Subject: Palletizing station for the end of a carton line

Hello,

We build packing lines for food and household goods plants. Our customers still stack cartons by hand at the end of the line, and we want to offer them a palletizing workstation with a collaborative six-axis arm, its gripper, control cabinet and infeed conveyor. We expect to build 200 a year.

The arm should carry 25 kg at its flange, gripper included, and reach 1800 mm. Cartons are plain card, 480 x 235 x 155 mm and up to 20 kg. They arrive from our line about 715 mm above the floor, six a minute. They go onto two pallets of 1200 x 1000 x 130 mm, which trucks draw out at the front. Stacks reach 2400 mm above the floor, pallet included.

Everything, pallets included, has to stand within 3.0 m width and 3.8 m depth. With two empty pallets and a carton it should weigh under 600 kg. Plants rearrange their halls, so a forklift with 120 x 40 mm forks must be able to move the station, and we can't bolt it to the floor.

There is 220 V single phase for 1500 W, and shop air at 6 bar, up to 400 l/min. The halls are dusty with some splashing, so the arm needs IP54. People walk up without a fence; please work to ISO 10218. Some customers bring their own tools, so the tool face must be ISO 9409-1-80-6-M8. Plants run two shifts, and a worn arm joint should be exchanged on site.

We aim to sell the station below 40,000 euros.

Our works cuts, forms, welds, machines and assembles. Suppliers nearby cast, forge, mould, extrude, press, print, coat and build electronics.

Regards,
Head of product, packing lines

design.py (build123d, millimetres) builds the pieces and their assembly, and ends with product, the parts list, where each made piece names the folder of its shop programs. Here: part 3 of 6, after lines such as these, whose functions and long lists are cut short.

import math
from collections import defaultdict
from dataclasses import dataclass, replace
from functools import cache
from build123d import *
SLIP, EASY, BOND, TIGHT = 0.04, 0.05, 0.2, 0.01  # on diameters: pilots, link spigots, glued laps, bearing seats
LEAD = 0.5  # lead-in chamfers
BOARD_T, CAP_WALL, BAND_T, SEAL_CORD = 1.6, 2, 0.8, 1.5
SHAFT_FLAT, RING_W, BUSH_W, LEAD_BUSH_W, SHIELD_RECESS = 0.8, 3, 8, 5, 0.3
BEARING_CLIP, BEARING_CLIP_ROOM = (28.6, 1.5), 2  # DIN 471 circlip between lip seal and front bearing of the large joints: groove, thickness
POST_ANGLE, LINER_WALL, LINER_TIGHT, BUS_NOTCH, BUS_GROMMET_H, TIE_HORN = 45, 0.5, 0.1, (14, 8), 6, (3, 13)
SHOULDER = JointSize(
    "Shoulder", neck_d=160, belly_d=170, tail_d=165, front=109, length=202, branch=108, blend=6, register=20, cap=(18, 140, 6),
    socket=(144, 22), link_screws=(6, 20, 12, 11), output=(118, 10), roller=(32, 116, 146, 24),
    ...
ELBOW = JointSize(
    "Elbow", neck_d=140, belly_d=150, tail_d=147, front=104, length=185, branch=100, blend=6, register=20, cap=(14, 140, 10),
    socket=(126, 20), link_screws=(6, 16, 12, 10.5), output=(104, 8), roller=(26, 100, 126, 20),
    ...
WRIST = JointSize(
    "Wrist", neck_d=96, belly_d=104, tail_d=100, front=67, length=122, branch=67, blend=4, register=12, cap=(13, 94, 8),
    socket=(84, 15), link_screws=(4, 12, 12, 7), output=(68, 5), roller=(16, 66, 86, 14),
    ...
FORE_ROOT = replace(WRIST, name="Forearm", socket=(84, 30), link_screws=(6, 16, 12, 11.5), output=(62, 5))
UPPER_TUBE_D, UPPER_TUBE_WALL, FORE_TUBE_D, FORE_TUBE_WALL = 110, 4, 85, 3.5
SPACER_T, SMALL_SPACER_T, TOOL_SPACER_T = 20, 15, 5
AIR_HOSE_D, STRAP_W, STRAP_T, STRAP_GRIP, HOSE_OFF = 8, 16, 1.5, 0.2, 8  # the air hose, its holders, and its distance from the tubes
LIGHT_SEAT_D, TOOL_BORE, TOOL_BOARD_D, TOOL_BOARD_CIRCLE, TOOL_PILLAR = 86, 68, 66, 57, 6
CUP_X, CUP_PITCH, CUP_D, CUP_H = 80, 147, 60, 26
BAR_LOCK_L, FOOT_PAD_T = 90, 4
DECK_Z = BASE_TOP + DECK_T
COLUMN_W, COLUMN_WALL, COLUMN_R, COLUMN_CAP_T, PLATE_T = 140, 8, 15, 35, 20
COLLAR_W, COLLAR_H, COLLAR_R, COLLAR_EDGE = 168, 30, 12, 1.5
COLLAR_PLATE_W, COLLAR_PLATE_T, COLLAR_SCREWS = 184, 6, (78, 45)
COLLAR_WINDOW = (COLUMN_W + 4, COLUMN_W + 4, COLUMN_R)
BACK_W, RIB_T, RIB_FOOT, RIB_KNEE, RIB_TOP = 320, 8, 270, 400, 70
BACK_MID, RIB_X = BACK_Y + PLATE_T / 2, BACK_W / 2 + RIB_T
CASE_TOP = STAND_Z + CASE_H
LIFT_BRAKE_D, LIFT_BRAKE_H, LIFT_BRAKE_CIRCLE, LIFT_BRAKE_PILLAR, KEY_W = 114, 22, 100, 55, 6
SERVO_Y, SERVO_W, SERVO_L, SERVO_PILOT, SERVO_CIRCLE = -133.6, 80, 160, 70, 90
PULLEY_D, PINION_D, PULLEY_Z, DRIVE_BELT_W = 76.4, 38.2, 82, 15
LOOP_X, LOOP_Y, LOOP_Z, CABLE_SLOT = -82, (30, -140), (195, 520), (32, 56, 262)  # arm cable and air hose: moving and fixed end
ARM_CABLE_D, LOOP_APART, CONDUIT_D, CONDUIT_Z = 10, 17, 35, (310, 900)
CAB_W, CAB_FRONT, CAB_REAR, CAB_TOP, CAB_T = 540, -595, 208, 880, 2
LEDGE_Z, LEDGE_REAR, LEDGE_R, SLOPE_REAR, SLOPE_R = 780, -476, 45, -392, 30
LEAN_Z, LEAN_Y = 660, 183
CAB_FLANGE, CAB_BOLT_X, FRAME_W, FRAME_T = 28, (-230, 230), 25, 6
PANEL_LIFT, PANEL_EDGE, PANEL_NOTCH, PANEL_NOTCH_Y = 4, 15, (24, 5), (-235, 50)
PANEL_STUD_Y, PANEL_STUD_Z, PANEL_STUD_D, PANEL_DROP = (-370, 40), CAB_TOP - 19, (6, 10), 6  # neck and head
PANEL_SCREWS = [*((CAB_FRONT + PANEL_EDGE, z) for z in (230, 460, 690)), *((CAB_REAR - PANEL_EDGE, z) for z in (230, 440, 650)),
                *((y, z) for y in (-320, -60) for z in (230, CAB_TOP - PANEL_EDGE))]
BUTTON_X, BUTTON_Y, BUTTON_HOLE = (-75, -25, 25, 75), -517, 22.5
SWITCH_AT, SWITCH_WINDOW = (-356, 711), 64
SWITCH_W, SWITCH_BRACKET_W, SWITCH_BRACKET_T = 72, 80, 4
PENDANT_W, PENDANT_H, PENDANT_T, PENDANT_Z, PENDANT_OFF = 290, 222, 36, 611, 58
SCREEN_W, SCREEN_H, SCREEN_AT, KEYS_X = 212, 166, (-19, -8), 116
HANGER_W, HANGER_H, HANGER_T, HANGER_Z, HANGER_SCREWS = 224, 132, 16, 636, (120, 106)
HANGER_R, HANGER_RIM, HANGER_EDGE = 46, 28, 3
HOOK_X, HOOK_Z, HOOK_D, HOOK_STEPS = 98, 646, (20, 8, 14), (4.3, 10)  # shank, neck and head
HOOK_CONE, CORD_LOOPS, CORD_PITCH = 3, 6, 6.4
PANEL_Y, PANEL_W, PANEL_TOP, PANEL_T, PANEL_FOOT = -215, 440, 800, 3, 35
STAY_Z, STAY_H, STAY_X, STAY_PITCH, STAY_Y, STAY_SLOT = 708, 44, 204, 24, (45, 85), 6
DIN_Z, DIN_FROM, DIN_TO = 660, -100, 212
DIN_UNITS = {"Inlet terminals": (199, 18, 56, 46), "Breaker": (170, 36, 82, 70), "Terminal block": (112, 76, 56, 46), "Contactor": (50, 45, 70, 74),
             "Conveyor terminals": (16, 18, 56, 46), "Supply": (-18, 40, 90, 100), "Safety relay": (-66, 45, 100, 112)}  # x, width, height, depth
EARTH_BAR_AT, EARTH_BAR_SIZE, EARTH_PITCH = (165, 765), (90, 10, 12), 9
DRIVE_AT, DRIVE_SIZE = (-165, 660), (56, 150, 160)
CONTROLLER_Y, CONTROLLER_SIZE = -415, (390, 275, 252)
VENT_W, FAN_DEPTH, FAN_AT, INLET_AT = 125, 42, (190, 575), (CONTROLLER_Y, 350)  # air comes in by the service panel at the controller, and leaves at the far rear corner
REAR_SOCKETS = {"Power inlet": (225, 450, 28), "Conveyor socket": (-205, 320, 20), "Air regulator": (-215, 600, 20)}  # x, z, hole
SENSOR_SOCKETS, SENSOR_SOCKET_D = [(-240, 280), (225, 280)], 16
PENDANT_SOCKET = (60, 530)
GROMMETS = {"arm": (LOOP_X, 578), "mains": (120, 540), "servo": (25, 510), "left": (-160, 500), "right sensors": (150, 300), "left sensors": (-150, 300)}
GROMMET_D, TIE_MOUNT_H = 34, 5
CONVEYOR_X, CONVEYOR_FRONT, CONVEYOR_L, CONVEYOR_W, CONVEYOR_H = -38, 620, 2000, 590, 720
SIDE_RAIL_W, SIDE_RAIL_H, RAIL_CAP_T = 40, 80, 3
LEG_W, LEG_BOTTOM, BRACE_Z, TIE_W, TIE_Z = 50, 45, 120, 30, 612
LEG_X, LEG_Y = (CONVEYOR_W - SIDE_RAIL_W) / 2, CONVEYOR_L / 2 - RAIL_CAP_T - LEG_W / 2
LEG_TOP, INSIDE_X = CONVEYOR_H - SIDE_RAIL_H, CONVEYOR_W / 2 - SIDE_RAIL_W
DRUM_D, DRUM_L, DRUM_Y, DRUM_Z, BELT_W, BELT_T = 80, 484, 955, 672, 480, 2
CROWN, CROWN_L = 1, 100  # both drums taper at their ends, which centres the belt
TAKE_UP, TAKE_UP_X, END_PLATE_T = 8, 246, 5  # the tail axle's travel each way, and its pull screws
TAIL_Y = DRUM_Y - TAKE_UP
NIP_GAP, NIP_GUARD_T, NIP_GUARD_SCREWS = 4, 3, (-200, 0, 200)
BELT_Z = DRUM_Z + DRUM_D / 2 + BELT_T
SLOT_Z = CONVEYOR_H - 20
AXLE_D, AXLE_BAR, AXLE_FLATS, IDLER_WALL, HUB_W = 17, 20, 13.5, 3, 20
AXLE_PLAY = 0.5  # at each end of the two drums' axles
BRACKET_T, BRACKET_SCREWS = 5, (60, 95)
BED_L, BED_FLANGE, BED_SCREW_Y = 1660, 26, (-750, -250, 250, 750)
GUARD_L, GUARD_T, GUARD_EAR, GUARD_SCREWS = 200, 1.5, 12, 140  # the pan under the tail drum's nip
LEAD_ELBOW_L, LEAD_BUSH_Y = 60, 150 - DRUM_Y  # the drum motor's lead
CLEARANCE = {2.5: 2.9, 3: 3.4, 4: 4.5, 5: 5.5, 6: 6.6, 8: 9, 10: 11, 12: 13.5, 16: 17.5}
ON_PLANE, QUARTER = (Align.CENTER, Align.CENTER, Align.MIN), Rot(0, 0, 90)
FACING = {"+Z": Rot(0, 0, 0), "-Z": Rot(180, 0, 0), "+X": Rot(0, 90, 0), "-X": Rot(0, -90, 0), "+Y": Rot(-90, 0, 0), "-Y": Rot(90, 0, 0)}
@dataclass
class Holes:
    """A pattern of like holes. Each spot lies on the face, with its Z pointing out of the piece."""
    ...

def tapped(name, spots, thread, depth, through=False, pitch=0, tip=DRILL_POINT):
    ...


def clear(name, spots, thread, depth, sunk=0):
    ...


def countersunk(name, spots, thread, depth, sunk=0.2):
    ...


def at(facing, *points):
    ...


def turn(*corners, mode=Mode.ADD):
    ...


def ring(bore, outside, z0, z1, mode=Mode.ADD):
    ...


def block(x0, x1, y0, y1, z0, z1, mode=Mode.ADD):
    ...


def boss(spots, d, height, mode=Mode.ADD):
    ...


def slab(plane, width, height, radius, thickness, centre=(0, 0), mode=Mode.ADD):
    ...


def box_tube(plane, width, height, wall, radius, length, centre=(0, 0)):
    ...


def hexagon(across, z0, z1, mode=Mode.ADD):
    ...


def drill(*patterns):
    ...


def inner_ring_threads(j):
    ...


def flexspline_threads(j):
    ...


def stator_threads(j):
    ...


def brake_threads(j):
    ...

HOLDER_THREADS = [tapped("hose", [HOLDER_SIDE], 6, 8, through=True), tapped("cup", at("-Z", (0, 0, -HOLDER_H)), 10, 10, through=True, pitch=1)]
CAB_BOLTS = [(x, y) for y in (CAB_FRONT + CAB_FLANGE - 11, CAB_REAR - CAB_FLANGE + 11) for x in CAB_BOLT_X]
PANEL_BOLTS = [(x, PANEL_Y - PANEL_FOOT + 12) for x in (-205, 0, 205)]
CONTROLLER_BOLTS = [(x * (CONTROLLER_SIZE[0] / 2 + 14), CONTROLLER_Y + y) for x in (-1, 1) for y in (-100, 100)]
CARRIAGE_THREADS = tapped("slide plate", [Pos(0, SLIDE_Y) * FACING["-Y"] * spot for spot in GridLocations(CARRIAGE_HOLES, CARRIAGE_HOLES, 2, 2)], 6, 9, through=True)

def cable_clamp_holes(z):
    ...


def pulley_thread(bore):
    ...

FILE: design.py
def make_drive_belt():
    lean = math.asin((PULLEY_D - PINION_D) / 2 / -SERVO_Y)
    with BuildPart() as belt:
        with BuildSketch():
            for back, mode in ((2, Mode.ADD), (0, Mode.SUBTRACT)):
                large, small = PULLEY_D / 2 + back, PINION_D / 2 + back
                (xa, ya), (xb, yb) = ((r * math.cos(lean), y - r * math.sin(lean)) for r, y in ((large, 0), (small, SERVO_Y)))
                with BuildLine():
                    ThreePointArc((xa, ya), (0, large), (-xa, ya))
                    Line((-xa, ya), (-xb, yb))
                    ThreePointArc((-xb, yb), (0, SERVO_Y - small), (xb, yb))
                    Line((xb, yb), (xa, ya))
                make_face(mode=mode)
        extrude(amount=DRIVE_BELT_W)
    return belt.part


def make_barrel_sensor(thread, ahead, behind):
    """A threaded sensor; its lock nut stands on z = 0."""
    with BuildPart() as sensor:
        turn((0, -behind), (thread, -behind, 1), (thread, ahead, LEAD), (0, ahead))
        hexagon(thread + 6, 0, 4)
    return sensor.part


CLAMP_H = -LOOP_X - COLUMN_W / 2 + 8
CLAMP_HOLES = clear("cable clamp", cable_clamp_holes(CLAMP_H), 5, CLAMP_H)


def make_cable_clamp():
    """Its two ribbed halves, screwed shut on cable and hose, as one piece"""
    with BuildPart() as clamp:
        slab(Plane.XY, 28, 30, 3, CLAMP_H)
        for side, d in ((1, ARM_CABLE_D), (-1, AIR_HOSE_D)):
            boss(at("+X", (-14, side * LOOP_APART / 2, CLAMP_H - 8)), d, 28, Mode.SUBTRACT)
        drill(CLAMP_HOLES)
    return clamp.part


# ---------------------------------------------------------------- Cabinet


def folded(corners, thickness, plane=Plane.YZ):
    """The section of a bent sheet. Corners are (u, v), or (u, v, radius) at a bend, on one face; the metal lies to the right of them."""
    with BuildSketch(plane) as strip:
        with BuildLine():
            FilletPolyline([c[:2] for c in corners], radius=[c[2] for c in corners[1:-1]])
            offset(amount=thickness, side=Side.RIGHT)
        make_face()
    return strip.sketch


CAB_OUTLINE = [(CAB_FRONT, DECK_Z, 2 * CAB_T), (CAB_FRONT, LEDGE_Z, LEDGE_R), (LEDGE_REAR, LEDGE_Z, CAB_T), (SLOPE_REAR, CAB_TOP, SLOPE_R),
               (LEAN_Y, CAB_TOP, 2 * CAB_T), (CAB_REAR, LEAN_Z, 2 * CAB_T), (CAB_REAR, DECK_Z, 2 * CAB_T)]
ROOF_SEAM = (LEAN_Y - CAB_FLANGE, CAB_TOP)  # welded and ground flush
HOOD_FOLDS = [(CAB_FRONT + CAB_FLANGE, DECK_Z), *CAB_OUTLINE[:4], ROOF_SEAM]
REAR_WALL_FOLDS = [ROOF_SEAM, *CAB_OUTLINE[4:], (CAB_REAR - CAB_FLANGE, DECK_Z)]
CAB_FLANGE_HOLES = clear("deck", at("+Z", *((x, y, DECK_Z + CAB_T) for x, y in CAB_BOLTS)), 8, CAB_T)
HANGER_FRAME = Pos(0, CAB_FRONT, HANGER_Z) * FACING["-Y"]
HANGER_HOLES = clear("hood", [spot * Pos(0, 0, HANGER_T) for spot in GridLocations(*HANGER_SCREWS, 2, 2)], 5, HANGER_T, sunk=8)
HOOK_PLACES = [Pos(x, HOOK_Z - HANGER_Z) for x in (-HOOK_X, HOOK_X)]
HANGER_PIN_HOLES = countersunk("pins", [place * FACING["-Z"] for place in HOOK_PLACES], 6, HANGER_T)
HANGER_PIN_THREAD = tapped("hanger", at("-Z", (0, 0, HANGER_T)), 6, 16)
PENDANT_SOCKET_FRAME = Pos(PENDANT_SOCKET[0], CAB_FRONT, PENDANT_SOCKET[1]) * FACING["-Y"]


def make_hood():
    with BuildPart() as hood:
        extrude(folded(HOOD_FOLDS, CAB_T), CAB_W / 2, both=True)
        slab(Plane.XY.offset(CAB_TOP), COLLAR_W, COLLAR_W, COLUMN_R, -CAB_T, mode=Mode.SUBTRACT)
        drill(CAB_FLANGE_HOLES,
              Holes("buttons", at("+Z", *((x, BUTTON_Y, LEDGE_Z) for x in BUTTON_X)), BUTTON_HOLE, CAB_T),
              clear("hanger", [HANGER_FRAME * spot for spot in GridLocations(*HANGER_SCREWS, 2, 2)], 5, CAB_T),
              Holes("pendant socket", [PENDANT_SOCKET_FRAME], SENSOR_SOCKET_D + 0.3, CAB_T))
    return hood.part


def rear_frame(x, z):
    return Pos(x, CAB_REAR, z) * FACING["+Y"]


def make_rear_wall():
    sockets = [*REAR_SOCKETS.values(), *((x, z, SENSOR_SOCKET_D) for x, z in SENSOR_SOCKETS)]
    with BuildPart() as wall:
        extrude(folded(REAR_WALL_FOLDS, CAB_T), CAB_W / 2, both=True)
        slab(Plane(rear_frame(*FAN_AT)), VENT_W, VENT_W, 2, -CAB_T, mode=Mode.SUBTRACT)
        drill(CAB_FLANGE_HOLES, *(Holes("socket", [rear_frame(x, z)], d + 0.3, CAB_T) for x, z, d in sockets))
    return wall.part


def cabinet_side():
    with BuildSketch(Plane.YZ) as side:
        with BuildLine():
            edge = FilletPolyline([c[:2] for c in CAB_OUTLINE], radius=[c[2] for c in CAB_OUTLINE[1:-1]])
            Line(edge @ 1, edge @ 0)
        make_face()
    return side.sketch

def panel_spots(x):
    return at("+X", *((x, y, z) for y, z in PANEL_SCREWS))


def stud_spots(facing, x):
    return at(facing, *((x, y, PANEL_STUD_Z) for y in PANEL_STUD_Y))


SIDE_FRAME_HOLES = [tapped("side panel", panel_spots(FRAME_T / 2), 5, FRAME_T, through=True)]


def make_side_frame():
    """Welded into the edge of hood and rear wall; the side panel hangs in its two keyholes, and is screwed to it."""
    with BuildPart() as frame:
        for inset, mode in ((CAB_T + 0.1, Mode.ADD), (CAB_T + FRAME_W, Mode.SUBTRACT)):
            extrude(Face(cabinet_side().wire().offset_2d(-inset)), FRAME_T / 2, both=True, mode=mode)
        chamfer(frame.edges().filter_by(Axis.X).group_by(Axis.Z)[0], 3)
        with BuildSketch(Plane.YZ), Locations(*((y, PANEL_STUD_Z + PANEL_DROP) for y in PANEL_STUD_Y)):
            RectangleRounded(PANEL_STUD_D[1] + 4, PANEL_STUD_D[1] + 1, 3)
            with Locations((0, 0.2 - PANEL_DROP / 2)):
                SlotCenterToCenter(PANEL_DROP, PANEL_STUD_D[0] + 0.4, rotation=90)
        extrude(amount=FRAME_T, both=True, mode=Mode.SUBTRACT)
        drill(*SIDE_FRAME_HOLES)
    return frame.part


def side_panel(window, centre):
    """A lever in the notches of its lower edge lifts its studs out of the side frame's keyholes."""
    bottom, (width, depth) = DECK_Z + PANEL_LIFT, PANEL_NOTCH
    with BuildPart() as panel:
        extrude(cabinet_side(), CAB_T / 2, both=True)
        split(bisect_by=Plane.XY.offset(bottom))
        for y in PANEL_NOTCH_Y:
            slab(Plane.YZ.offset(-CAB_T), width, 2 * depth, 3, 2 * CAB_T, (y, bottom), Mode.SUBTRACT)
        slab(Plane.YZ.offset(-CAB_T), window, window, 2, 2 * CAB_T, centre, Mode.SUBTRACT)
        drill(clear("side frame", panel_spots(CAB_T / 2), 5, CAB_T), Holes("studs", stud_spots("+X", CAB_T / 2), PANEL_STUD_D[0], CAB_T))
    return panel.part


def make_service_panel(): return side_panel(VENT_W, INLET_AT)
def make_switch_panel(): return side_panel(SWITCH_WINDOW, SWITCH_AT)


def make_panel_stud():
    neck, head = PANEL_STUD_D
    with BuildPart() as stud:
        turn((0, -CAB_T), (neck + 0.05, -CAB_T), (neck + 0.05, 0), (neck, 0), (neck, FRAME_T + 0.2), (head, FRAME_T + 1), (head, FRAME_T + 3, LEAD), (0, FRAME_T + 3))
    return stud.part


def make_switch_bracket():
    """Welded behind the side frame, so that the main switch and its wires stay in the cabinet when the panel comes off."""
    (y, z), half = SWITCH_AT, SWITCH_BRACKET_W / 2
    top, rear = CAB_TOP - 8, y + 2 * half
    with BuildPart() as bracket:
        with BuildSketch(Plane.YZ) as outline:
            Polygon((y - half, z - half), (y + half, z - half), (rear + half, top - FRAME_W), (rear + half, top), (y + half + 8, top), (y - half, z + 2 * half), align=None)
            fillet(outline.vertices(), 4)
            with Locations(SWITCH_AT):
                Circle(BUTTON_HOLE / 2, mode=Mode.SUBTRACT)
        extrude(amount=-SWITCH_BRACKET_T)
    return bracket.part


def collar_spots(z):
    out, along = COLLAR_SCREWS
    return [Rot(0, 0, angle) * Pos(out, y, z) for angle in (0, 90, 180, 270) for y in (-along, along)]


COLLAR_PLATE_HOLES = [clear("collar", collar_spots(COLLAR_PLATE_T), 4, COLLAR_PLATE_T)]
COLLAR_RING_HOLES = [tapped("collar", collar_spots(COLLAR_PLATE_T), 4, COLLAR_PLATE_T, through=True)]
COLLAR_HOLES = clear("collar ring", collar_spots(COLLAR_H), 4, COLLAR_H, sunk=5)


def collar_frame(holes):
    """Plate and ring grip the roof between them. They float 4 mm each way until the collar has been centred on the tube."""
    with BuildPart() as plate:
        slab(Plane.XY, COLLAR_PLATE_W, COLLAR_PLATE_W, 8, COLLAR_PLATE_T)
        slab(Plane.XY, COLUMN_W + 7, COLUMN_W + 7, COLUMN_R, COLLAR_PLATE_T, mode=Mode.SUBTRACT)
        drill(*holes)
    return plate.part


def make_collar_plate(): return collar_frame(COLLAR_PLATE_HOLES)
def make_collar_ring(): return collar_frame(COLLAR_RING_HOLES)


def make_collar():
    """Keeps fingers and dirt out of the gap round the moving tube."""
    with BuildPart() as collar:
        slab(Plane.XY, COLLAR_W, COLLAR_W, COLLAR_R, COLLAR_H)
        fillet(collar.edges().group_by(Axis.Z)[-1], COLLAR_EDGE)
        slab(Plane.XY, *COLLAR_WINDOW, COLLAR_H, mode=Mode.SUBTRACT)
        drill(COLLAR_HOLES)
    return collar.part


def make_pendant_hanger():
    with BuildPart() as hanger:
        box_tube(Plane.XY, HANGER_W, HANGER_H, HANGER_RIM, HANGER_R, HANGER_T)
        fillet(hanger.edges().group_by(Axis.Z)[-1], HANGER_EDGE)
        drill(HANGER_HOLES, HANGER_PIN_HOLES)
    return hanger.part


def make_hanger_pin():
    """The pendant hangs on its neck by a keyhole; the coned back of the head draws it home."""
    (shank, neck, head), (groove, top) = HOOK_D, (PENDANT_OFF + step for step in HOOK_STEPS)
    with BuildPart() as pin:
        turn((0, HANGER_T), (shank, HANGER_T), (shank, PENDANT_OFF), (neck, PENDANT_OFF), (neck, groove), (head, groove + HOOK_CONE), (head, top, 1), (0, top))
        drill(HANGER_PIN_THREAD)
    return pin.part


PENDANT_FRAME = Pos(0, CAB_FRONT - PENDANT_OFF, PENDANT_Z) * FACING["-Y"]
PENDANT_STOP, PENDANT_KEY = (KEYS_X + 2, 86), (56, 92)
PENDANT_TAIL = Pos(KEYS_X, -PENDANT_H / 2, PENDANT_T / 2) * FACING["-Y"]


def make_pendant_case():
    (_, neck, head), hook = HOOK_D, HOOK_Z - PENDANT_Z
    with BuildPart() as case:
        slab(Plane.XY, PENDANT_W, PENDANT_H, 16, PENDANT_T)
        fillet(case.edges().filter_by(Plane.XY), 5)
        slab(Plane.XY.offset(PENDANT_T), SCREEN_W, SCREEN_H, 2, -2, SCREEN_AT, Mode.SUBTRACT)
        boss([PENDANT_TAIL], 14, 18)
        for x in (-HOOK_X, HOOK_X):
            slab(Plane.XY, neck + 0.4, 2 * neck, 0, 4, (x, hook - neck / 2), Mode.SUBTRACT)
            boss([Pos(x, hook - 9)], head + 1, 4, Mode.SUBTRACT)
            slab(Plane.XY.offset(4), head + 1, 26, 0, 7, (x, hook - 4.5), Mode.SUBTRACT)
    return case.part


def make_pendant_screen():
    with BuildPart() as screen:
        slab(Plane.XY.offset(PENDANT_T - 2), SCREEN_W, SCREEN_H, 2, 1.5, SCREEN_AT)
    return screen.part


def make_pendant_keys():
    """Seven pairs of jog keys."""
    with BuildPart() as keys:
        slab(Plane.XY.offset(PENDANT_T), 30, 142, 3, 1, (KEYS_X, -22))
        with BuildSketch(Plane.XY.offset(PENDANT_T + 1)), Locations((KEYS_X, -22)), GridLocations(14, 20, 2, 7):
            RectangleRounded(11, 14, 2)
        extrude(amount=1.5)
    return keys.part


def make_pendant_knob(d, height):
    with BuildPart() as knob:
        turn((0, 0), (0.7 * d, 0), (0.7 * d, height / 2), (d, height / 2), (d, height, -height / 3), (0, height))
    return knob.part


def make_push_button(head_d, height):
    """A 22 mm button with its contacts; the panel's face is z = 0."""
    with BuildPart() as button:
        turn((0, -42), (20, -42), (20, -14), (22, -14), (22, 0), (29, 0), (29, 4), (24, 4), (24, height - 10), (head_d, height - 10), (head_d, height, -7), (0, height))
    return button.part


def make_main_switch():
    with BuildPart() as switch:
        slab(Plane.XY, SWITCH_W, SWITCH_W, 5, 6)
        turn((0, -45), (21, -45), (21, -14), (22, -14), (22, 0), (0, 0))
        turn((0, 6), (8.1, 6), (8.1, -5.95), (12.1, -5.95), (12.1, -10.05), (0, -10.05), mode=Mode.SUBTRACT)
    return switch.part


def make_switch_knob():
    with BuildPart() as knob:
        turn((0, -10), (12, -10), (12, -6), (8, -6), (8, 6.2), (42, 6.2), (40, 13), (0, 13))
        slab(Plane.XY.offset(13), 44, 12, 4, 15)
    return knob.part


def make_air_regulator():
    """Its outlet goes through the wall, whose face is z = 0. The bowl hangs toward +Y, and the shop's air plugs on at +X."""
    with BuildPart() as regulator:
        slab(Plane.XY, 40, 40, 4, 44)
        ring(6, 20, -14, 0)
        ring(0, 30, 44, 54)
        for facing, d, length in (("+Y", 34, 95), ("-Y", 28, 55), ("+X", 12, 48)):
            boss(at(facing, (0, 0, 22)), d, length)
    return regulator.part


def make_vent(depth):
    """A louvred filter that clips into the wall; with depth for the fan behind it."""
    with BuildPart() as vent:
        slab(Plane.XY, VENT_W + 13, VENT_W + 13, 4, 6)
        box_tube(Plane.XY, VENT_W - 0.4, VENT_W - 0.4, 2, 3, -depth)
        with Locations((0, 0, -CAB_T - 1.6)), GridLocations(0, VENT_W - 0.4, 1, 2):
            Box(16, 1.6, 3)
        with GridLocations(0, 10, 1, 8):
            Box(VENT_W - 12, 5, 6, align=ON_PLANE, mode=Mode.SUBTRACT)
    return vent.part


PANEL_FOLDS = [(PANEL_Y + PANEL_T, PANEL_TOP), (PANEL_Y + PANEL_T, DECK_Z, 2 * PANEL_T), (PANEL_Y - PANEL_FOOT, DECK_Z)]
DIN_SCREWS = [(x, DIN_Z) for x in (DIN_FROM + 10, (DIN_FROM + DIN_TO) / 2, DIN_TO - 10)]
DRIVE_SCREWS = [(DRIVE_AT[0], DRIVE_AT[1] + side * (DRIVE_SIZE[2] / 2 + 8)) for side in (-1, 1)]
LOOP_BRACKET_X = -COLUMN_W / 2
LOOP_SCREWS = [(LOOP_BRACKET_X + x, LOOP_Z[1]) for x in (22, 42)]
PANEL_FOOT_HOLES = clear("deck", at("+Z", *((x, y, DECK_Z + PANEL_T) for x, y in PANEL_BOLTS)), 8, PANEL_T)
GROMMET_HOLES = Holes("grommets", at("-Y", *((x, PANEL_Y, z) for x, z in GROMMETS.values())), GROMMET_D, PANEL_T)
EARTH_BAR_SCREWS = [(EARTH_BAR_AT[0] + side * (EARTH_BAR_SIZE[0] / 2 - 6), EARTH_BAR_AT[1]) for side in (-1, 1)]
PANEL_HOLES = clear("rail, drive, bracket and bar", at("-Y", *((x, PANEL_Y, z) for x, z in DIN_SCREWS + DRIVE_SCREWS + LOOP_SCREWS + EARTH_BAR_SCREWS)), 5, PANEL_T)
PANEL_STAY_HOLES = clear("stays", at("-Y", *((x, PANEL_Y, STAY_Z + side * STAY_PITCH / 2) for x in (STAY_X, -STAY_X) for side in (-1, 1))), 5, PANEL_T)
STAY_FOLDS = [(PANEL_W / 2 - 2, PANEL_Y + PANEL_T), (RIB_X, PANEL_Y + PANEL_T, 2 * PANEL_T), (RIB_X, STAY_Y[1] + 15)]
RIB_THREADS = tapped("stay", at("+X", *((RIB_T / 2, y, STAY_Z) for y in STAY_Y)), 6, RIB_T, through=True)


def make_electrical_plate():
    with BuildPart() as plate:
        extrude(folded(PANEL_FOLDS, PANEL_T), PANEL_W / 2, both=True)
        drill(PANEL_FOOT_HOLES, PANEL_HOLES, PANEL_STAY_HOLES, GROMMET_HOLES)
    return plate.part


def make_plate_stay():
    """Props an upper corner of the electrical plate on the stand's rib. Turned over, it fits the other side."""
    with BuildPart() as stay:
        extrude(folded(STAY_FOLDS, PANEL_T, Plane.XY), STAY_H / 2, both=True)
        with BuildSketch(Plane.YZ.offset(RIB_X)), Locations(*((y, 0) for y in STAY_Y)):
            SlotCenterToCenter(STAY_SLOT, 7)
        extrude(amount=PANEL_T, mode=Mode.SUBTRACT)
        drill(clear("electrical plate", [Pos(0, PANEL_T, -STAY_Z) * spot for spot in PANEL_STAY_HOLES.spots[:2]], 5, PANEL_T))
    return stay.part


def make_grommet():
    with BuildPart() as grommet:
        ring(GROMMET_D - 5, GROMMET_D + 1.5, -PANEL_T - 2, 0)
        ring(GROMMET_D, GROMMET_D + 2, -PANEL_T, 0, Mode.SUBTRACT)
        ring(GROMMET_D - 5, GROMMET_D + 5, 0, 2)
    return grommet.part


def make_tie_mount():
    """The cable lies along X, and the tie goes under the bridge."""
    with BuildPart() as mount:
        slab(Plane.XY, 19, 19, 2, 1.5)
        block(-5, 5, -4, 4, 0, TIE_MOUNT_H)
        block(-2.5, 2.5, -4, 4, 1.5, TIE_MOUNT_H - 1.5, Mode.SUBTRACT)
    return mount.part


def make_earth_stud():
    with BuildPart() as stud:
        turn((0, 0), (10, 0), (10, 1), (5, 1), (5, 12, LEAD), (0, 12))
    return stud.part


EARTH_BAR_HOLES = clear("electrical plate", at("-Y", *((x, PANEL_Y - EARTH_BAR_SIZE[2], z) for x, z in EARTH_BAR_SCREWS)), 5, EARTH_BAR_SIZE[2])


def make_earth_bar():
    """One screw terminal for each protective conductor."""
    length, height, depth = EARTH_BAR_SIZE
    with BuildPart() as bar:
        slab(Plane.XZ.offset(-PANEL_Y), length, height, 0, depth, EARTH_BAR_AT)
        with BuildSketch(Plane.XZ.offset(depth - PANEL_Y)), Locations(EARTH_BAR_AT), GridLocations(EARTH_PITCH, 0, 7, 1):
            Circle(3)
        extrude(amount=4)
        drill(EARTH_BAR_HOLES)
    return bar.part


FIXED_CLAMP = Pos(LOOP_BRACKET_X, LOOP_Y[1], LOOP_Z[1]) * FACING["-X"] * Rot(0, 0, 180)
LOOP_BRACKET_H = 30
LOOP_BRACKET_FOLDS = [(LOOP_BRACKET_X + 52, PANEL_Y + PANEL_T), (LOOP_BRACKET_X, PANEL_Y + PANEL_T, 2 * PANEL_T), (LOOP_BRACKET_X, LOOP_Y[1] + 24)]
LOOP_BRACKET_HOLES = [clear("electrical plate", at("+Y", *((x, PANEL_Y + 2 * PANEL_T, z) for x, z in LOOP_SCREWS)), 5, PANEL_T),
                      clear("cable clamp", [FIXED_CLAMP * spot for spot in cable_clamp_holes(0)], 5, PANEL_T)]


def make_loop_bracket():
    with BuildPart() as bracket:
        extrude(folded(LOOP_BRACKET_FOLDS, PANEL_T, Plane.XY.offset(LOOP_Z[1])), LOOP_BRACKET_H / 2, both=True)
        drill(*LOOP_BRACKET_HOLES)
    return bracket.part


DIN_HOLES = clear("electrical plate", at("-Y", *((x, PANEL_Y - 1, z) for x, z in DIN_SCREWS)), 5, 1)


def make_din_rail():
    """EN 60715, 35 x 7.5."""
    with BuildPart() as rail:
        block(DIN_FROM, DIN_TO, PANEL_Y - 7.5, PANEL_Y - 6.5, DIN_Z - 17.5, DIN_Z + 17.5)
        block(DIN_FROM, DIN_TO, PANEL_Y - 7.5, PANEL_Y, DIN_Z - 13.5, DIN_Z + 13.5)
        block(DIN_FROM, DIN_TO, PANEL_Y - 7.5, PANEL_Y - 1, DIN_Z - 12.5, DIN_Z + 12.5, Mode.SUBTRACT)
        drill(DIN_HOLES)
    return rail.part


def make_rail_unit(name):
    """A unit that clips over the rail's lips; the electrical plate's face is y = 0."""
    _, width, height, depth = DIN_UNITS[name]
    with BuildPart() as unit:
        block(-width / 2, width / 2, -3, 14 - depth, -height / 2, height / 2)
        block(-width / 2, width / 2, -3, -depth, -22.5, 22.5)
        block(-width / 2, width / 2, -6.4, -7.5, -17.55, 17.55, Mode.SUBTRACT)
        block(-width / 2, width / 2, 0, -7.5, -16.9, 16.9, Mode.SUBTRACT)
    return unit.part


DRIVE_HOLES = clear("electrical plate", at("-Y", *((x, PANEL_Y - 4, z) for x, z in DRIVE_SCREWS)), 5, 4)


def make_lift_drive():
    (x, z), (width, depth, height) = DRIVE_AT, DRIVE_SIZE
    with BuildPart() as drive:
        slab(Plane.XZ.offset(-PANEL_Y), width, height + 32, 3, 4, DRIVE_AT)
        slab(Plane.XZ.offset(-PANEL_Y), width, height, 3, depth, DRIVE_AT)
        with Locations((x - width / 2, PANEL_Y - depth / 2, z)), GridLocations(0, 10, 1, 10):
            Box(24, 6, height, mode=Mode.SUBTRACT)
        drill(DRIVE_HOLES)
    return drive.part


CONTROLLER_HOLES = clear("deck", at("+Z", *((x, y, DECK_Z + 3) for x, y in CONTROLLER_BOLTS)), 8, 3)


def make_controller():
    width, depth, height = CONTROLLER_SIZE
    with BuildPart() as box:
        slab(Plane.XY.offset(DECK_Z), width + 52, depth - 40, 5, 3, (0, CONTROLLER_Y))
        slab(Plane.XY.offset(DECK_Z), width, depth, 10, height, (0, CONTROLLER_Y))
        with Locations((0, CONTROLLER_Y, DECK_Z + height / 2)), GridLocations(width, 16, 2, 10):
            Box(6, 7, 140, mode=Mode.SUBTRACT)
        drill(CONTROLLER_HOLES)
    return box.part


# ---------------------------------------------------------------- Conveyor (about the middle of its plan, on the floor)

T_SLOTS = {30: (6.2, 2, 12, 7.5, 5), 40: (8.2, 3, 18, 11, 6.8), 50: (10.2, 4, 22, 14, 8.5)}  # mouth, lip, width, depth, core hole


def profile_section(size, cells=1):
    """A T-slot profile of one square cell, or of two above each other."""
    mouth, lip, width, depth, core = T_SLOTS[size]
    side = [(0, mouth / 2), (-lip, mouth / 2), (-lip, width / 2), (-depth + (width - mouth) / 2, width / 2), (-depth, mouth / 2)]
    middles = [size * (k - (cells - 1) / 2) for k in range(cells)]
    slots = [Pos(0, y) * Rot(0, 0, angle) for y in middles for angle in (0, 180)] + [Pos(0, middles[-1]) * Rot(0, 0, 90), Pos(0, middles[0]) * Rot(0, 0, 270)]
    with BuildSketch() as outline:
        RectangleRounded(size, size * cells, 3)
        with Locations(*(slot * Pos(size / 2, 0) for slot in slots)):
            Polygon(*side, *((u, -v) for u, v in reversed(side)), align=None, mode=Mode.SUBTRACT)
        with Locations(*((0, y) for y in middles)):
            Circle(core / 2, mode=Mode.SUBTRACT)
        with GridLocations(0.72 * size, size * (cells - 0.28), 2, 2):
            RectangleRounded(0.14 * size, 0.14 * size, 1, mode=Mode.SUBTRACT)
        if cells == 2:
            RectangleRounded(size - 8, 15, 2, mode=Mode.SUBTRACT)
    return outline.sketch


RAIL_END, RAIL_CORE_Z = CONVEYOR_L / 2 - RAIL_CAP_T, (SLOT_Z - SIDE_RAIL_W, SLOT_Z)
SIDE_RAIL_HOLES = [clear("legs", at("+Z", *((0, y, CONVEYOR_H) for y in (-LEG_Y, LEG_Y))), 10, SIDE_RAIL_H, sunk=52),
                   Holes("motor cable", at("+X", (SIDE_RAIL_W / 2, LEAD_BUSH_Y, DRUM_Z)), 12, SIDE_RAIL_W),
                   tapped("end plate", at("+Y", *((0, RAIL_END, z) for z in RAIL_CORE_Z)), 8, 21, through=True)]
LEG_HOLES = [clear("brace", at("+X", (LEG_W / 2, 0, BRACE_Z)), 10, LEG_W, sunk=15), clear("tie bar", at("+X", (LEG_W / 2, 0, TIE_Z)), 6, LEG_W, sunk=15),
             tapped("side rail", at("+Z", (0, 0, LEG_TOP)), 10, 20), tapped("foot", at("-Z", (0, 0, LEG_BOTTOM)), 10, 35)]
BRACE_L = 2 * LEG_X - LEG_W


def end_threads(thread):
    return [tapped("legs", at("+X", (BRACE_L / 2, 0, 0)) + at("-X", (-BRACE_L / 2, 0, 0)), thread, 20)]


def make_side_rail():
    with BuildPart() as rail:
        extrude(Pos(0, 0, CONVEYOR_H - SIDE_RAIL_H / 2) * (Plane.XZ * profile_section(SIDE_RAIL_W, 2)), RAIL_END, both=True)
        drill(*SIDE_RAIL_HOLES)
    return rail.part


def make_leg():
    with BuildPart() as leg:
        extrude(Pos(0, 0, LEG_BOTTOM) * profile_section(LEG_W), LEG_TOP - LEG_BOTTOM)
        drill(*LEG_HOLES)
    return leg.part


def cross_profile(size, thread):
    with BuildPart() as brace:
        extrude(Plane.YZ * profile_section(size), BRACE_L / 2, both=True)
        drill(*end_threads(thread))
    return brace.part


def make_brace(): return cross_profile(LEG_W, 10)
def make_tie_bar(): return cross_profile(TIE_W, 6)


def make_rail_cap():
    with BuildPart() as cap:
        slab(Plane.XY, SIDE_RAIL_W, SIDE_RAIL_H, 3, RAIL_CAP_T)
        boss(at("-Z", (0, SIDE_RAIL_W / 2, 0), (0, -SIDE_RAIL_W / 2, 0)), T_SLOTS[SIDE_RAIL_W][4] + 0.1, 8)
    return cap.part


END_PLATE_SCREWS = clear("side rail", at("+Z", *((0, side * SIDE_RAIL_W / 2, END_PLATE_T) for side in (-1, 1))), 8, END_PLATE_T)


def make_end_plate():
    """Caps a side rail's tail, and bears the pull screw. Turned round, it fits the other rail."""
    reach = LEG_X - TAKE_UP_X
    with BuildPart() as plate:
        with BuildSketch():
            with Locations((SIDE_RAIL_W / 2, 0)):
                RectangleRounded(SIDE_RAIL_W / 2 + reach + 9, SIDE_RAIL_H, 3, align=(Align.MAX, Align.CENTER))
            with Locations((-reach, 0)), GridLocations(0, 2 * (CONVEYOR_H - SIDE_RAIL_H / 2 - DRUM_Z), 1, 2):
                Circle(CLEARANCE[6] / 2, mode=Mode.SUBTRACT)
        extrude(amount=END_PLATE_T)
        drill(END_PLATE_SCREWS)
    return plate.part


T_NUT_THREADS = {SIDE_RAIL_W: tapped("screw", at("+Z", (0, 0, -0.5)), 6, 6, through=True), TIE_W: tapped("screw", at("+Z", (0, 0, -0.5)), 4, 4, through=True)}


def make_t_nut(profile):
    """The slot runs along Y, and the profile's face is z = 0."""
    mouth, lip, width, *_ = T_SLOTS[profile]
    with BuildPart() as nut:
        block(0.1 - mouth / 2, mouth / 2 - 0.1, -10, 10, -lip, -0.5)
        block(1 - width / 2, width / 2 - 1, -10, 10, -0.5 - T_NUT_THREADS[profile].depth, -lip)
        drill(T_NUT_THREADS[profile])
    return nut.part


def make_earth_post():
    """The teeth under its collar cut through the profile's anodising."""
    with BuildPart() as post:
        turn((0, -8), (6, -8, LEAD), (6, 0), (5, 0), (5, 15, LEAD), (0, 15))
        hexagon(13, 0, 4)
    return post.part


def drum_bracket(travel):
    """Holds an axle by its flats, and lets it slide by travel."""
    slot = SLOT_Z - DRUM_Z
    with BuildPart() as bracket:
        with BuildSketch(Plane.YZ):
            with Locations((42, 9)):
                RectangleRounded(134, 62, 6)
            with Locations(*((y, slot) for y in BRACKET_SCREWS)):
                Circle(CLEARANCE[6] / 2, mode=Mode.SUBTRACT)
            with BuildSketch(mode=Mode.SUBTRACT), Locations((travel / 2, 0)):
                SlotCenterToCenter(travel, AXLE_D + 0.3) if travel else Circle(AXLE_D / 2 + 0.15)
                Rectangle(2 * AXLE_D + travel, AXLE_FLATS + 0.3, mode=Mode.INTERSECT)
        extrude(amount=BRACKET_T / 2, both=True)
    return bracket.part


def make_drum_bracket(): return drum_bracket(0)
def make_tail_bracket(): return drum_bracket(2 * TAKE_UP)


NIP_GUARD_Y = -LEG_Y - TIE_W / 2
NIP_GUARD_HOLES = clear("tie bar", at("-Y", *((x, NIP_GUARD_Y - NIP_GUARD_T, TIE_Z) for x in NIP_GUARD_SCREWS)), 4, NIP_GUARD_T)


def make_nip_guard():
    """Shuts the wedge where the belt runs in between head drum and tie bar."""
    bottom, top = TIE_Z - TIE_W / 2, round(DRUM_Z - math.sqrt((DRUM_D / 2 + BELT_T + NIP_GAP) ** 2 - (NIP_GUARD_Y + DRUM_Y) ** 2))
    with BuildPart() as guard:
        slab(Plane.XZ.offset(-NIP_GUARD_Y), BRACE_L - 2, top - bottom, 2, NIP_GUARD_T, (0, (top + bottom) / 2))
        drill(NIP_GUARD_HOLES)
    return guard.part


GUARD_X, GUARD_Z = BELT_W / 2 + NIP_GAP + 1, DRUM_Z - DRUM_D / 2 - BELT_T - NIP_GAP
GUARD_FRAME, GUARD_TONGUE = Pos(0, LEG_Y - (LEG_W + GUARD_L) / 2 - 1), (BELT_W, (LEG_W - TIE_W) / 2)
GUARD_FOLDS = [(-LEG_X - GUARD_EAR, LEG_TOP), (-GUARD_X, LEG_TOP, 2 * GUARD_T), (-GUARD_X, GUARD_Z, GUARD_T),
               (GUARD_X, GUARD_Z, GUARD_T), (GUARD_X, LEG_TOP, 2 * GUARD_T), (LEG_X + GUARD_EAR, LEG_TOP)]
GUARD_HOLES = clear("side rails", at("-Z", *((x, side * GUARD_SCREWS / 2, LEG_TOP - GUARD_T) for x in (-LEG_X, LEG_X) for side in (-1, 1))), 6, GUARD_T)


def make_tail_guard():
    """Encloses the return strand from rail to rail for 200 mm before it runs onto the tail drum; its tongue reaches between the legs to the tie bar."""
    with BuildPart() as guard:
        extrude(folded(GUARD_FOLDS, GUARD_T, Plane.XZ), GUARD_L / 2, both=True)
        block(-GUARD_TONGUE[0] / 2, GUARD_TONGUE[0] / 2, 0, GUARD_L / 2 + GUARD_TONGUE[1], GUARD_Z - GUARD_T, GUARD_Z)
        drill(GUARD_HOLES)
    return guard.part


BED_Z, BED_T = BELT_Z - BELT_T, 2
BED_FOLDS = [(-INSIDE_X, BED_Z - BED_FLANGE), (-INSIDE_X, BED_Z, 2 * BED_T), (INSIDE_X, BED_Z, 2 * BED_T), (INSIDE_X, BED_Z - BED_FLANGE)]
BED_HOLES = clear("side rails", [spot for facing, side in (("-X", 1), ("+X", -1)) for spot in at(facing, *((side * (INSIDE_X - BED_T), y, SLOT_Z) for y in BED_SCREW_Y))], 6, BED_T)


def make_slider_bed():
    with BuildPart() as bed:
        extrude(folded(BED_FOLDS, BED_T, Plane.XZ), BED_L / 2, both=True)
        drill(BED_HOLES)
    return bed.part


def make_conveyor_belt():
    with BuildPart() as belt:
        with BuildSketch(Plane.YZ):
            SlotCenterToCenter(DRUM_Y + TAIL_Y, DRUM_D + 2 * BELT_T)
            SlotCenterToCenter(DRUM_Y + TAIL_Y, DRUM_D, mode=Mode.SUBTRACT)
        extrude(amount=BELT_W / 2, both=True)
    return belt.part


AXLE_END, AXLE_SHOULDER, IDLER_SEAT = INSIDE_X - 0.3 - AXLE_PLAY, INSIDE_X - BRACKET_T - AXLE_PLAY, DRUM_L / 2 - 12
IDLER_BEARING = (17, 24.4, 24.9, 40, 12)  # 6203
IDLER_THREADS = tapped("pull screws", at("+Y", *((0, AXLE_D / 2 + TIGHT, side * TAKE_UP_X) for side in (-1, 1))), 6, AXLE_D + 2 * TIGHT, through=True)
DRUM_FACE = [(DRUM_D - CROWN, -DRUM_L / 2), (DRUM_D, CROWN_L - DRUM_L / 2), (DRUM_D, DRUM_L / 2 - CROWN_L), (DRUM_D - CROWN, DRUM_L / 2)]


def cut_axle_flats():
    for end in (-1, 1):
        for side in (-1, 1):
            block(side * AXLE_FLATS / 2, side * AXLE_D, -AXLE_D, AXLE_D, end * AXLE_SHOULDER, end * AXLE_END, Mode.SUBTRACT)


def make_idler_axle():
    seat = AXLE_D + TIGHT
    with BuildPart() as axle:
        turn((0, -AXLE_END), (seat, -AXLE_END, LEAD), (seat, -IDLER_SEAT), (AXLE_BAR, -IDLER_SEAT), (AXLE_BAR, IDLER_SEAT), (seat, IDLER_SEAT), (seat, AXLE_END, LEAD), (0, AXLE_END))
        cut_axle_flats()
        drill(IDLER_THREADS)
    return axle.part


def make_idler_shell():
    bore, seat, end = DRUM_D - 2 * IDLER_WALL, DRUM_D - 2 * IDLER_WALL + 1, DRUM_L / 2
    with BuildPart() as shell:
        turn((seat, -end, LEAD), *DRUM_FACE, (seat, end, LEAD), (seat, end - HUB_W), (bore, end - HUB_W), (bore, HUB_W - end), (seat, HUB_W - end))
    return shell.part


def make_idler_hub():
    """Pressed into the shell, 0.05 tight and with retaining compound; more would stretch the shell past 0.6 of its yield."""
    outside, (_, _, shoulder, seat, width) = DRUM_D - 2 * IDLER_WALL + 1.05, IDLER_BEARING
    with BuildPart() as hub:
        turn((shoulder + 1.4, -HUB_W), (outside, -HUB_W, LEAD), (outside, 0, LEAD), (seat - TIGHT, 0, LEAD), (seat - TIGHT, -width), (shoulder + 1.4, -width))
    return hub.part


LEAD_OUTLET = Pos(0, LEAD_ELBOW_L, 6.5 - AXLE_SHOULDER) * FACING["+Y"]


def make_drum_motor_axle():
    """With the stator and the gear case. A flat elbow between shell and bracket brings the lead out inside the belt's loop, so that the drum lifts out between the rails."""
    with BuildPart() as axle:
        turn((0, -AXLE_END), (AXLE_D, -AXLE_END, LEAD), (AXLE_D, -200), (68, -200), (68, 20), (AXLE_D, 20), (AXLE_D, AXLE_END, LEAD), (0, AXLE_END))
        cut_axle_flats()
        block(-11, 11, -11, LEAD_ELBOW_L, 0.5 - AXLE_SHOULDER, -DRUM_L / 2 - 1)
        block(-11, 11, DRUM_D / 2 + NIP_GAP, LEAD_ELBOW_L, 0.5 - AXLE_SHOULDER, 12.5 - AXLE_SHOULDER)
    return axle.part


def make_drum_motor_shell():
    with BuildPart() as shell:
        turn((AXLE_D + 0.1, -DRUM_L / 2), *DRUM_FACE, (AXLE_D + 0.1, DRUM_L / 2))
        ring(0, DRUM_D - 2 * IDLER_WALL, -200.05, 20.05, Mode.SUBTRACT)
    return shell.part


EYE_HOLES = clear("side rail", at("+Z", (0, 22, 4)), 6, 4)


def make_carton_sensor():
    """Looks across the belt, along +X. The carton's nose trips the first one, and the belt coasts to the pick place, 185 short of the head drum.
    The second ranges 425 of the carton's side as that runs in, which gives the arm its place across the belt and its skew"""
    with BuildPart() as sensor:
        slab(Plane.XY, 20, 44, 2, 4, (0, 10))
        slab(Plane.XY, 20, 24, 2, 16)
        boss(at("+X", (10, 0, 9)), 9, 1)
        drill(EYE_HOLES)
    return sensor.part


# ---------------------------------------------------------------- Parts list

STEEL, SHEET, ALLOY, CASTING, PROFILE = "mild steel S235", "steel DC01", "aluminium 6061-T6", "aluminium A356", "aluminium 6063-T6"
BLUE, BLACK, GREY, STONE = "#c3d0ec paint", "#242424 paint", "#b6b7a8 paint", "#a19d95 paint"
PIECES = {}


def made(material, finish, *names):
    PIECES.update({name: {"folder": name.lower().replace(" ", "_"), "material": material, "finish": finish} for name in names})


def bought(name, what, grams, finish="steel", material="steel", *threads, **more):
    PIECES[name] = {"bought": what, "grams": grams, "finish": finish, "material": material, **more}
    if threads:
        PIECES[name]["threads"] = [t for some in threads for t in (some.threads if isinstance(some, Holes) else [some])]


def thread(d, pitch, z0, z1, male=True):
    return {"male": male, "d": d, "pitch": pitch, "from": [0, 0, z0], "to": [0, 0, z1]}


made(STEEL, BLACK, "Side tube", "Front tube", "Rear beam", "Fork pocket", "Bar sleeve", "Front tube cap", "Beam cap", "Column seat",
     "Stand foot", "Stand back", "Stand rib", "Stop plate")
made(STEEL, GREY, "Deck", "Extension bar", "Side frame", "Switch bracket")
made(STEEL, STONE, "Lift tube", "Slide plate", "Slide cheek", "Column cap", "Cable conduit")
made(STEEL, "#55524a paint", "Top plate", "Collar plate", "Collar ring")
made(SHEET, GREY, "Hood", "Rear wall", "Service panel", "Switch panel")
made(SHEET, "#454850 paint", "Bay cover", "Slider bed")
made("galvanised steel DX51D", "zinc steel", "Electrical plate", "Loop bracket")
made(STEEL, "zinc steel", "Motor plate", "Drum bracket", "Tail bracket", "End plate", "Idler shell")
made("steel C45", "steel", "Idler axle")
made(ALLOY, "aluminium", "Nut plate", "Belt case", "Idler hub", "Upper arm root", "Upper arm tube", "Forearm root", "Forearm end", "Forearm tube",
     "Tool flange", "Gripper adapter", "Gripper plate", "Nip guard")
made(ALLOY, BLUE, "Upper arm neck", "Tool head")
made(CASTING, BLUE, "Arm foot", "Forearm bend")
made(PROFILE, "aluminium", "Side rail", "Leg", "Brace", "Tie bar", "Manifold")
made("acetal (POM)", "#b4b2ac plastic", "Collar")
made("acetal (POM)", "#10102c plastic", "Pendant hanger")
made(ALLOY, "black anodised aluminium", "Hanger pin")
made("acrylic", "#1f8a85 plastic", "Light ring")
made("FR4", "green", "Large drive board", "Small drive board", "Tool board")

# Gears, motors, roller bearings and brakes are built to the maker's order.
# Sizes, ratings and grams: gear (circular spline, flexspline, wave generator), motor (stator, rotor), roller bearing (outer, inner)
for j, gear, gear_g, motor, motor_g, roller_g in (
        (SHOULDER, 45, (850, 520, 620), "1300 W 6.8 Nm", (1850, 800), (1000, 1450)),
        (ELBOW, 40, (560, 380, 420), "800 W 4.4 Nm", (1120, 430), (620, 920)),
        (WRIST, 20, (160, 55, 65), "200 W 0.9 Nm", (290, 85), (230, 290))):
    gear = f"high-torque cup strain wave gear set, size {gear}, {j.ratio}:1"
    motor = f"frameless servo motor {j.motor[0]} mm 48 V {motor}"
    roller = f"sealed crossed roller bearing {j.roller[0]}x{j.roller[2]}x{j.roller[3]}"
    made(CASTING, BLUE, f"{j.name} housing")
    made("aluminium 7075-T6", "aluminium", f"{j.name} output flange")
    made(ALLOY, "aluminium", f"{j.name} front flange", f"{j.name} rear flange")
    made("alloy steel 42CrMo4", "steel", f"{j.name} motor shaft", f"{j.name} output shaft")
    made("PC-ABS", "#c3d0ec plastic", f"{j.name} cap")
    bought(f"{j.name} circular spline", gear, gear_g[0])
    bought(f"{j.name} flexspline", gear, gear_g[1], "steel", "steel", flexspline_threads(j))
    bought(f"{j.name} wave generator", gear, gear_g[2])
    bought(f"{j.name} stator", motor, motor_g[0], "copper", "steel", stator_threads(j))
    bought(f"{j.name} rotor", motor, motor_g[1], "blackened steel")
    bought(f"{j.name} roller outer ring", roller, roller_g[0])
    bought(f"{j.name} roller inner ring", roller, roller_g[1], "steel", "steel", inner_ring_threads(j))
    PIECES[f"{j.name} cap seal"] = {"bought": f"ORING {j.cap_lip}x{SEAL_CORD}"}
    bought(f"{j.name} shaft liner", f"flanged PTFE tube {j.tube[2]}x{LINER_WALL}", round(j.tube[2] * j.tube_to / 280), "white plastic", "PTFE")
made(ALLOY, "aluminium", "Heat bridge", "Gimbal ring")
made("galvanised steel DX51D", "zinc steel", "Plate stay", "Tail guard")
for j in (SHOULDER, ELBOW, FORE_ROOT, WRIST):
    bought(f"{j.name} band", f"sealing band {0.97 * j.neck_d:.0f} mm for M{j.link_screws[0]} heads", j.neck_d // 20, "#c3d0ec rubber", "silicone")

for j, bearing, bearing_g, brake, brake_g in ((SHOULDER, "ball bearing 6906-2RS", (20, 28), "6.5 Nm 12 W", (640, 110)), (WRIST, "BEARING 6804", (7, 11), "1 Nm 6 W", (160, 25))):
    brake = f"spring-applied brake 48 V {brake}"
    bought(f"{j.kind} bearing inner ring", bearing, bearing_g[0])
    bought(f"{j.kind} bearing outer ring", bearing, bearing_g[1])
    bought(f"{j.kind} brake body", brake, brake_g[0], "blackened steel", "steel", brake_threads(j))
    bought(f"{j.kind} brake disc", brake, brake_g[1], "#6b5a45 plastic")
    bought(f"{j.kind} circlip", f"circlip DIN 471 {j.shaft[0] - 1}x{j.clip[1]}", j.shaft[0] // 10, "blackened steel", "spring steel")
    bought(f"{j.kind} wave spring", f"wave washer for a {j.bearing[2]} mm ball bearing, {2 * j.bearing[2]} N", round(0.016 * j.bearing[2], 1), "blackened steel", "spring steel")
    bought(f"{j.kind} shaft seal", f"radial lip seal {j.shaft[0]}x{j.seal[0]}x{j.seal[1]}", j.seal[1], "black rubber", "rubber NBR")
    bought(f"{j.kind} tail bush", f"plain bush PTFE-lined {j.tube[1]}x{j.shaft[1]}x{BUSH_W}", j.tube[1] // 4, "bronze", "bronze")
    bought(f"{j.kind} motor encoder ring", f"incremental magnetic encoder ring {j.ring_d} mm", j.ring_d // 4, "blackened steel")
    bought(f"{j.kind} output encoder ring", f"absolute magnetic encoder ring {j.ring_d} mm", j.ring_d // 3, "blackened steel")
    bought(f"{j.kind} bus grommet", f"slit edge grommet for a {BUS_NOTCH[0]} mm notch, {j.kind.lower()} bore", 1, "black rubber", "silicone")

for length in (TOOL_PILLAR, *WRIST.board[2:], *SHOULDER.board[2:]):
    bought(f"Pillar {length}", f"hexagon pillar M3x{length} male-female", 0.2 * length, "brass", "brass", thread(3, 0.5, 0, -5), thread(3, 0.5, length, length - 5, False))
for d in (12, 16):
    bought(f"Lead bush {d}", f"ribbed grommet bush {d}x{d - 2}x{LEAD_BUSH_W}", 0.2, "white plastic", "PA6")
bought("Bearing circlip", f"circlip DIN 471 {SHOULDER.shaft[0]}x{BEARING_CLIP[1]}", 3, "blackened steel", "spring steel")
bought("Sealing screw", "button screw M3x6 with a seal under its head", 0.5, "steel", "stainless steel", thread(3, 0.5, 0, -6))
bought("Bay gasket", "flat gasket 1 mm", 5, "black rubber", "rubber EPDM")
bought("Wire spacer", "slit foam cable grommet 94x20", 6, "dark grey rubber", "foam")
bought("Small wire spacer", f"slit foam cable grommet 70x{SMALL_SPACER_T}", 2, "dark grey rubber", "foam")
bought("Tool wire spacer", f"slit foam cable grommet 70x{TOOL_SPACER_T}", 1, "dark grey rubber", "foam")
for name, d in (("Upper arm", UPPER_TUBE_D), ("Forearm", FORE_TUBE_D)):
    bought(f"{name} hose holder", f"buckled rubber band with an eye for {AIR_HOSE_D} mm hose, for a {d} mm tube", d // 8, "#b4b6b8 rubber", "rubber NBR")
bought("Gap pad", "self-adhesive insulating thermal pad 0.6 mm, 3 W/mK", 1, "light grey rubber", "silicone")
bought("Encoder head", "dual magnetic encoder read head 3.3 V", 3, "black plastic", "PBT")
bought("Tool socket", "M8 panel socket 8-pin with leads", 8, "nickel", "brass", thread(10, 1, 0, -10))
bought("Cup holder", "sprung cup holder M12 with side port", 150, "#77787a paint", "aluminium", thread(12, 1.75, 18, 0), *HOLDER_THREADS)
bought("Suction cup", f"bellows suction cup {CUP_D} mm with M10x1 nipple", 25, "#2f6b35 rubber", "rubber NBR", thread(10, 1, 0, 8))
bought("Cup fitting", "straight push-in fitting M6 for 6 mm tube", 9, "nickel", "brass", thread(6, 1, 0, -6))
bought("Cup elbow", "swivel push-in elbow M6 for 6 mm tube", 9, "nickel", "brass", thread(6, 1, 0, -6))
bought("End elbow", "swivel push-in elbow M10x1 for 6 mm tube", 12, "black plastic", "brass", thread(10, 1, 0, -6))
bought("Inlet elbow", f"extended rotary push-in elbow M10x1 for {AIR_HOSE_D} mm tube", 22, "black plastic", "brass", thread(10, 1, 0, -6))
bought("Port plug", "pipe plug DIN 906 M10x1", 4, "nickel", "brass", thread(10, 1, 0, -7))
bought("Port seal", "rubber sealing sleeve 17x8x7", 2, "black rubber", "rubber NBR")
bought("Ejector", "two-stage vacuum ejector with strainer, silencer and blow-off valve 24 V 2 W: 160 l/min of air at 5 bar, draws 300 l/min open and 55 l/min at 55 kPa",
       190, "white plastic", "aluminium")
for name, grams, finish in (("Air valve", 70, "#d9d49a plastic"), ("Air filter", 55, "white plastic")):
    bought(name, "2/2 solenoid air valve 24 V 2 W, 8 bar, 350 l/min, normally open, with flanged filter", grams, finish, "aluminium")
bought("Splitter box", "M8 splitter box 5-port", 90, "black plastic", "PBT")
bought("Vacuum sensor", "vacuum switch 24 V with lead", 20, "black plastic", "brass", thread(6, 1, 0, -6))

bought("Base foot", "levelling foot 80 mm M16 with non-slip pad", 380, "zinc steel", "steel", thread(16, 2, 24, 72))
bought("Base foot pad", "levelling foot 80 mm M16 with non-slip pad", 25, "black rubber", "rubber NBR")
bought("Bar plug", "ribbed tube plug 100x40", 25, "#b6b7a8 plastic", "LDPE")
bought("Pallet sensor", "M18 diffuse photoelectric sensor 24 V", 60, "nickel", "brass", thread(18, 1, 0, -45))
bought("Limit switch", "M12 inductive proximity sensor 24 V, range 4 mm", 35, "nickel", "brass", thread(12, 1, 0, -24))
bought("Buffer", "rubber buffer 16x10 M6", 6, "black rubber", "rubber NR", thread(6, 1, 0, -8))
bought("Guide rail", "profile rail guide HGR25 with HGH25CA carriages", 2500)
bought("Carriage", "profile rail guide HGR25 with HGH25CA carriages", 510, "steel", "steel", CARRIAGE_THREADS)
bought("Ball screw", "ball screw SFU2505, ends machined, with key", 2900, "steel", "steel", thread(20, 1, CASE_TOP, PULLEY_Z + 28))
bought("Ball nut", "ball screw SFU2505, ends machined, with key", 400)
bought("Support housing", "fixed bearing unit FK20", 950, "blackened steel")
bought("Support rings", "fixed bearing unit FK20", 220)
bought("Lift brake body", "spring-applied brake 24 V 4 Nm 12 W", 1150, "blackened steel")
bought("Lift brake disc", "spring-applied brake 24 V 4 Nm 12 W", 170, "#6b5a45 plastic")
bought("Brake pillar", f"hexagon pillar M6x{LIFT_BRAKE_PILLAR} male-female", 36, "zinc steel", "steel", thread(6, 1, 0, -10), thread(6, 1, LIFT_BRAKE_PILLAR, LIFT_BRAKE_PILLAR - 10, False))
bought("Nut plate screw", "shoulder screw ISO 7379 12x12 M10", 36, "blackened steel", "steel", thread(10, 1.5, 0, -16))
bought("Shaft nut", "precision lock nut M20x1", 45, "blackened steel", "steel", thread(20, 1, 0, 11, False))
bought("Servo case", "AC servo motor 80 mm 220 V 750 W 2.4 Nm with brake and absolute encoder", 2500, "black paint", "aluminium")
bought("Servo shaft", "AC servo motor 80 mm 220 V 750 W 2.4 Nm with brake and absolute encoder", 850)
bought("Screw pulley", "toothed pulley HTD 48-5M-15", 250, "aluminium", "aluminium", pulley_thread(17))
bought("Servo pulley", "toothed pulley HTD 24-5M-15", 65, "aluminium", "aluminium", pulley_thread(19))
bought("Drive belt", "toothed belt HTD 450-5M-15", 27, "black rubber", "rubber CR")
bought("Cable clamp", f"twin clamp block {ARM_CABLE_D} and {AIR_HOSE_D} mm", 16, "black plastic", "PA6")
bought("Cable gland", f"split flange gland for a ready-made {ARM_CABLE_D} mm cable", 25, "black plastic", "PA6")
bought("Air union", f"rotary bulkhead push-in union M16x1.5 for {AIR_HOSE_D} mm tube", 28, "nickel", "brass", thread(16, 1.5, 0, -12))
bought("Air regulator", "panel-mounted filter regulator 6 bar, 750 l/min, with gauge, shut-off valve and coupling plug", 280, "light grey plastic", "aluminium", thread(20, 1.5, 0, -14))

bought("Grommet", "open grommet 34 mm", 4, "black rubber", "rubber EPDM")
bought("Tie mount", "self-adhesive cable tie mount 19x19", 1, "white plastic", "PA6")
bought("Tie horn", "push-on cable tie anchor for 5.5 mm hexagon pillars", 1, "white plastic", "PA6")
bought("Earth stud", "earthing weld stud M5x12", 3, "copper", "steel", thread(5, 0.8, 12, 1))
bought("Earth bar", "earth bar 7-way, to 6 mm2", 85, "brass", "brass")
bought("Panel stud", "self-clinching keyhole stud 6x9", 3, GREY)
bought("Controller", "robot control box 100-240 V 1500 W, switched 48 V 30 A arm supply (60 A for 3 s) with brake chopper and resistor, unswitched 48 V tool supply, fused",
       15000, "dark grey paint")
bought("Lift drive", "servo drive 220 V 750 W with safe torque off and two brake outputs", 1300, "black plastic", "aluminium")
bought("Mounting rail", "top-hat rail EN 60715 35x7.5", 100, "zinc steel")
bought("Breaker", "residual current circuit breaker 2-pole C10 30 mA 230 V", 230, "white plastic", "PA6")
bought("Terminal block", "distribution terminal block L, N, PE 24 A", 150, "grey plastic", "PA6")
for name in ("Inlet terminals", "Conveyor terminals"):
    bought(name, "three feed-through terminals L, N, PE 24 A, with cover", 35, "grey plastic", "PA6")
bought("Contactor", "contactor 9 A 230 V with mirror contact, coil 24 V with suppressor", 330, "light grey plastic", "PA6")
bought("Supply", "power supply 100-240 V to 24 V 60 W", 330, "light grey plastic", "PC")
bought("Safety relay", "two-channel safety relay 24 V with monitored reset, instant and delayed contacts", 300, "yellow plastic", "PC")
bought("Start button", "push button 22 mm green 24 V", 40, "#1fae32 plastic", "PA6", thread(22, 1.5, 0, -14))
bought("Stop button", "emergency stop button 22 mm, two break contacts", 60, "#c8101c plastic", "PA6", thread(22, 1.5, 0, -14))
bought("Main switch", "rotary main switch 2-pole 230 V 20 A", 130, "#6c6a66 plastic", "PA6", thread(22, 1.5, 0, -14))
bought("Switch knob", "rotary main switch 2-pole 230 V 20 A", 20, "#a8121e plastic", "PA6")
bought("Filter fan", "exhaust filter fan 125 mm 24 V 5 W, 65 m3/h", 400, "light grey plastic", "ABS")
bought("Inlet filter", "inlet filter 125 mm", 110, "light grey plastic", "ABS")
bought("Power inlet", "circular power inlet 4-pin 250 V 20 A", 60, "nickel", "brass", thread(28, 1.5, 0, -14))
bought("Conveyor socket", "circular power socket 3-pin 250 V 10 A", 40, "nickel", "brass", thread(20, 1.5, 0, -14))
bought("Signal socket", "M12 panel socket", 20, "nickel", "brass", thread(16, 1.5, 0, -14))
for d in (16, 20, 22, 28):
    bought(f"Panel nut M{d}", f"panel lock nut M{d}x1.5", d // 3, "nickel", "brass", thread(d, 1.5, 0, 4, False))
for name, grams, finish in (("case", 1300, "#14143a plastic"), ("screen", 250, "#96fa3c plastic"), ("keys", 20, "#b9b7d4 plastic"),
                            ("stop", 15, "#ec1c34 plastic"), ("stop guard", 3, "#e8b030 plastic"), ("key switch", 10, "white plastic")):
    bought(f"Pendant {name}", "teach pendant 10 inch 24 V", grams, finish, "PC")

bought("Conveyor foot", "levelling foot 76 mm M10", 220, "zinc steel", "steel", thread(10, 1.5, 24, 72))
bought("Carton sensor", "laser distance sensor 24 V, 400 mm, with lead", 35, "black plastic", "PBT")
bought("Rail cap", "profile end cap 40x80", 10, "light grey plastic", "PA6")
bought("T-nut", "T-slot nut 8 M6", 9, "zinc steel", "steel", T_NUT_THREADS[SIDE_RAIL_W])
bought("Small T-nut", "T-slot nut 6 M4", 4, "zinc steel", "steel", T_NUT_THREADS[TIE_W])
bought("Earth post", "earthing post M6 to M5 with toothed collar", 9, "zinc steel", "steel", thread(6, 1, 0, -8), thread(5, 0.8, 15, 4))
bought("Rail bush", "ribbed strain relief bush 12x40 for 5.7 mm cable", 4, "black rubber", "rubber NBR")
bought("Conveyor belt", f"PVC conveyor belt {BELT_W}x{BELT_T}, spliced in place", 4500, "#424240 rubber", "rubber")
bought("Drum motor axle", "crowned drum motor 80 mm 230 V 85 W with gearbox, thermal cut-out and inboard cable elbow", 3600)
bought("Drum motor shell", "crowned drum motor 80 mm 230 V 85 W with gearbox, thermal cut-out and inboard cable elbow", 2600)
PIECES.update({name: {"bought": what} for name, what in {
    "Idler bearing inner ring": "BEARING 6203", "Idler bearing outer ring": "BEARING 6203", "Weld nut": "ISO4032 M16", "Holder nut": "ISO4035 M12",
    "Base lock nut": "ISO4035 M16", "Conveyor lock nut": "ISO4032 M10", "Bracket screw": "ISO4017 M6x12", "Pull screw": "ISO4017 M6x70",
    "Lock weld nut": "ISO4032 M10", "Bar lock screw": f"ISO4017 M10x{BAR_LOCK_L}", "Nut M5": "ISO4032 M5",
    "Set screw": "ISO4026 M5x8", "Foot dowel": "ISO2338 8x20", "Tool pin": "ISO2338 8x16", "Lap pin": "ISO2338 6x8", "Gimbal pin": "ISO2338 10x30",
    "Flange dowel": "ISO2338 4x12"}.items()})
PIECES["Panel screw"] = {"bought": "ISO7380 M5x8", "finish": GREY}
bought("Pallet", "plastic pallet 1200x1000", 15000, "#0a94e6 plastic", "HDPE", prop=True)
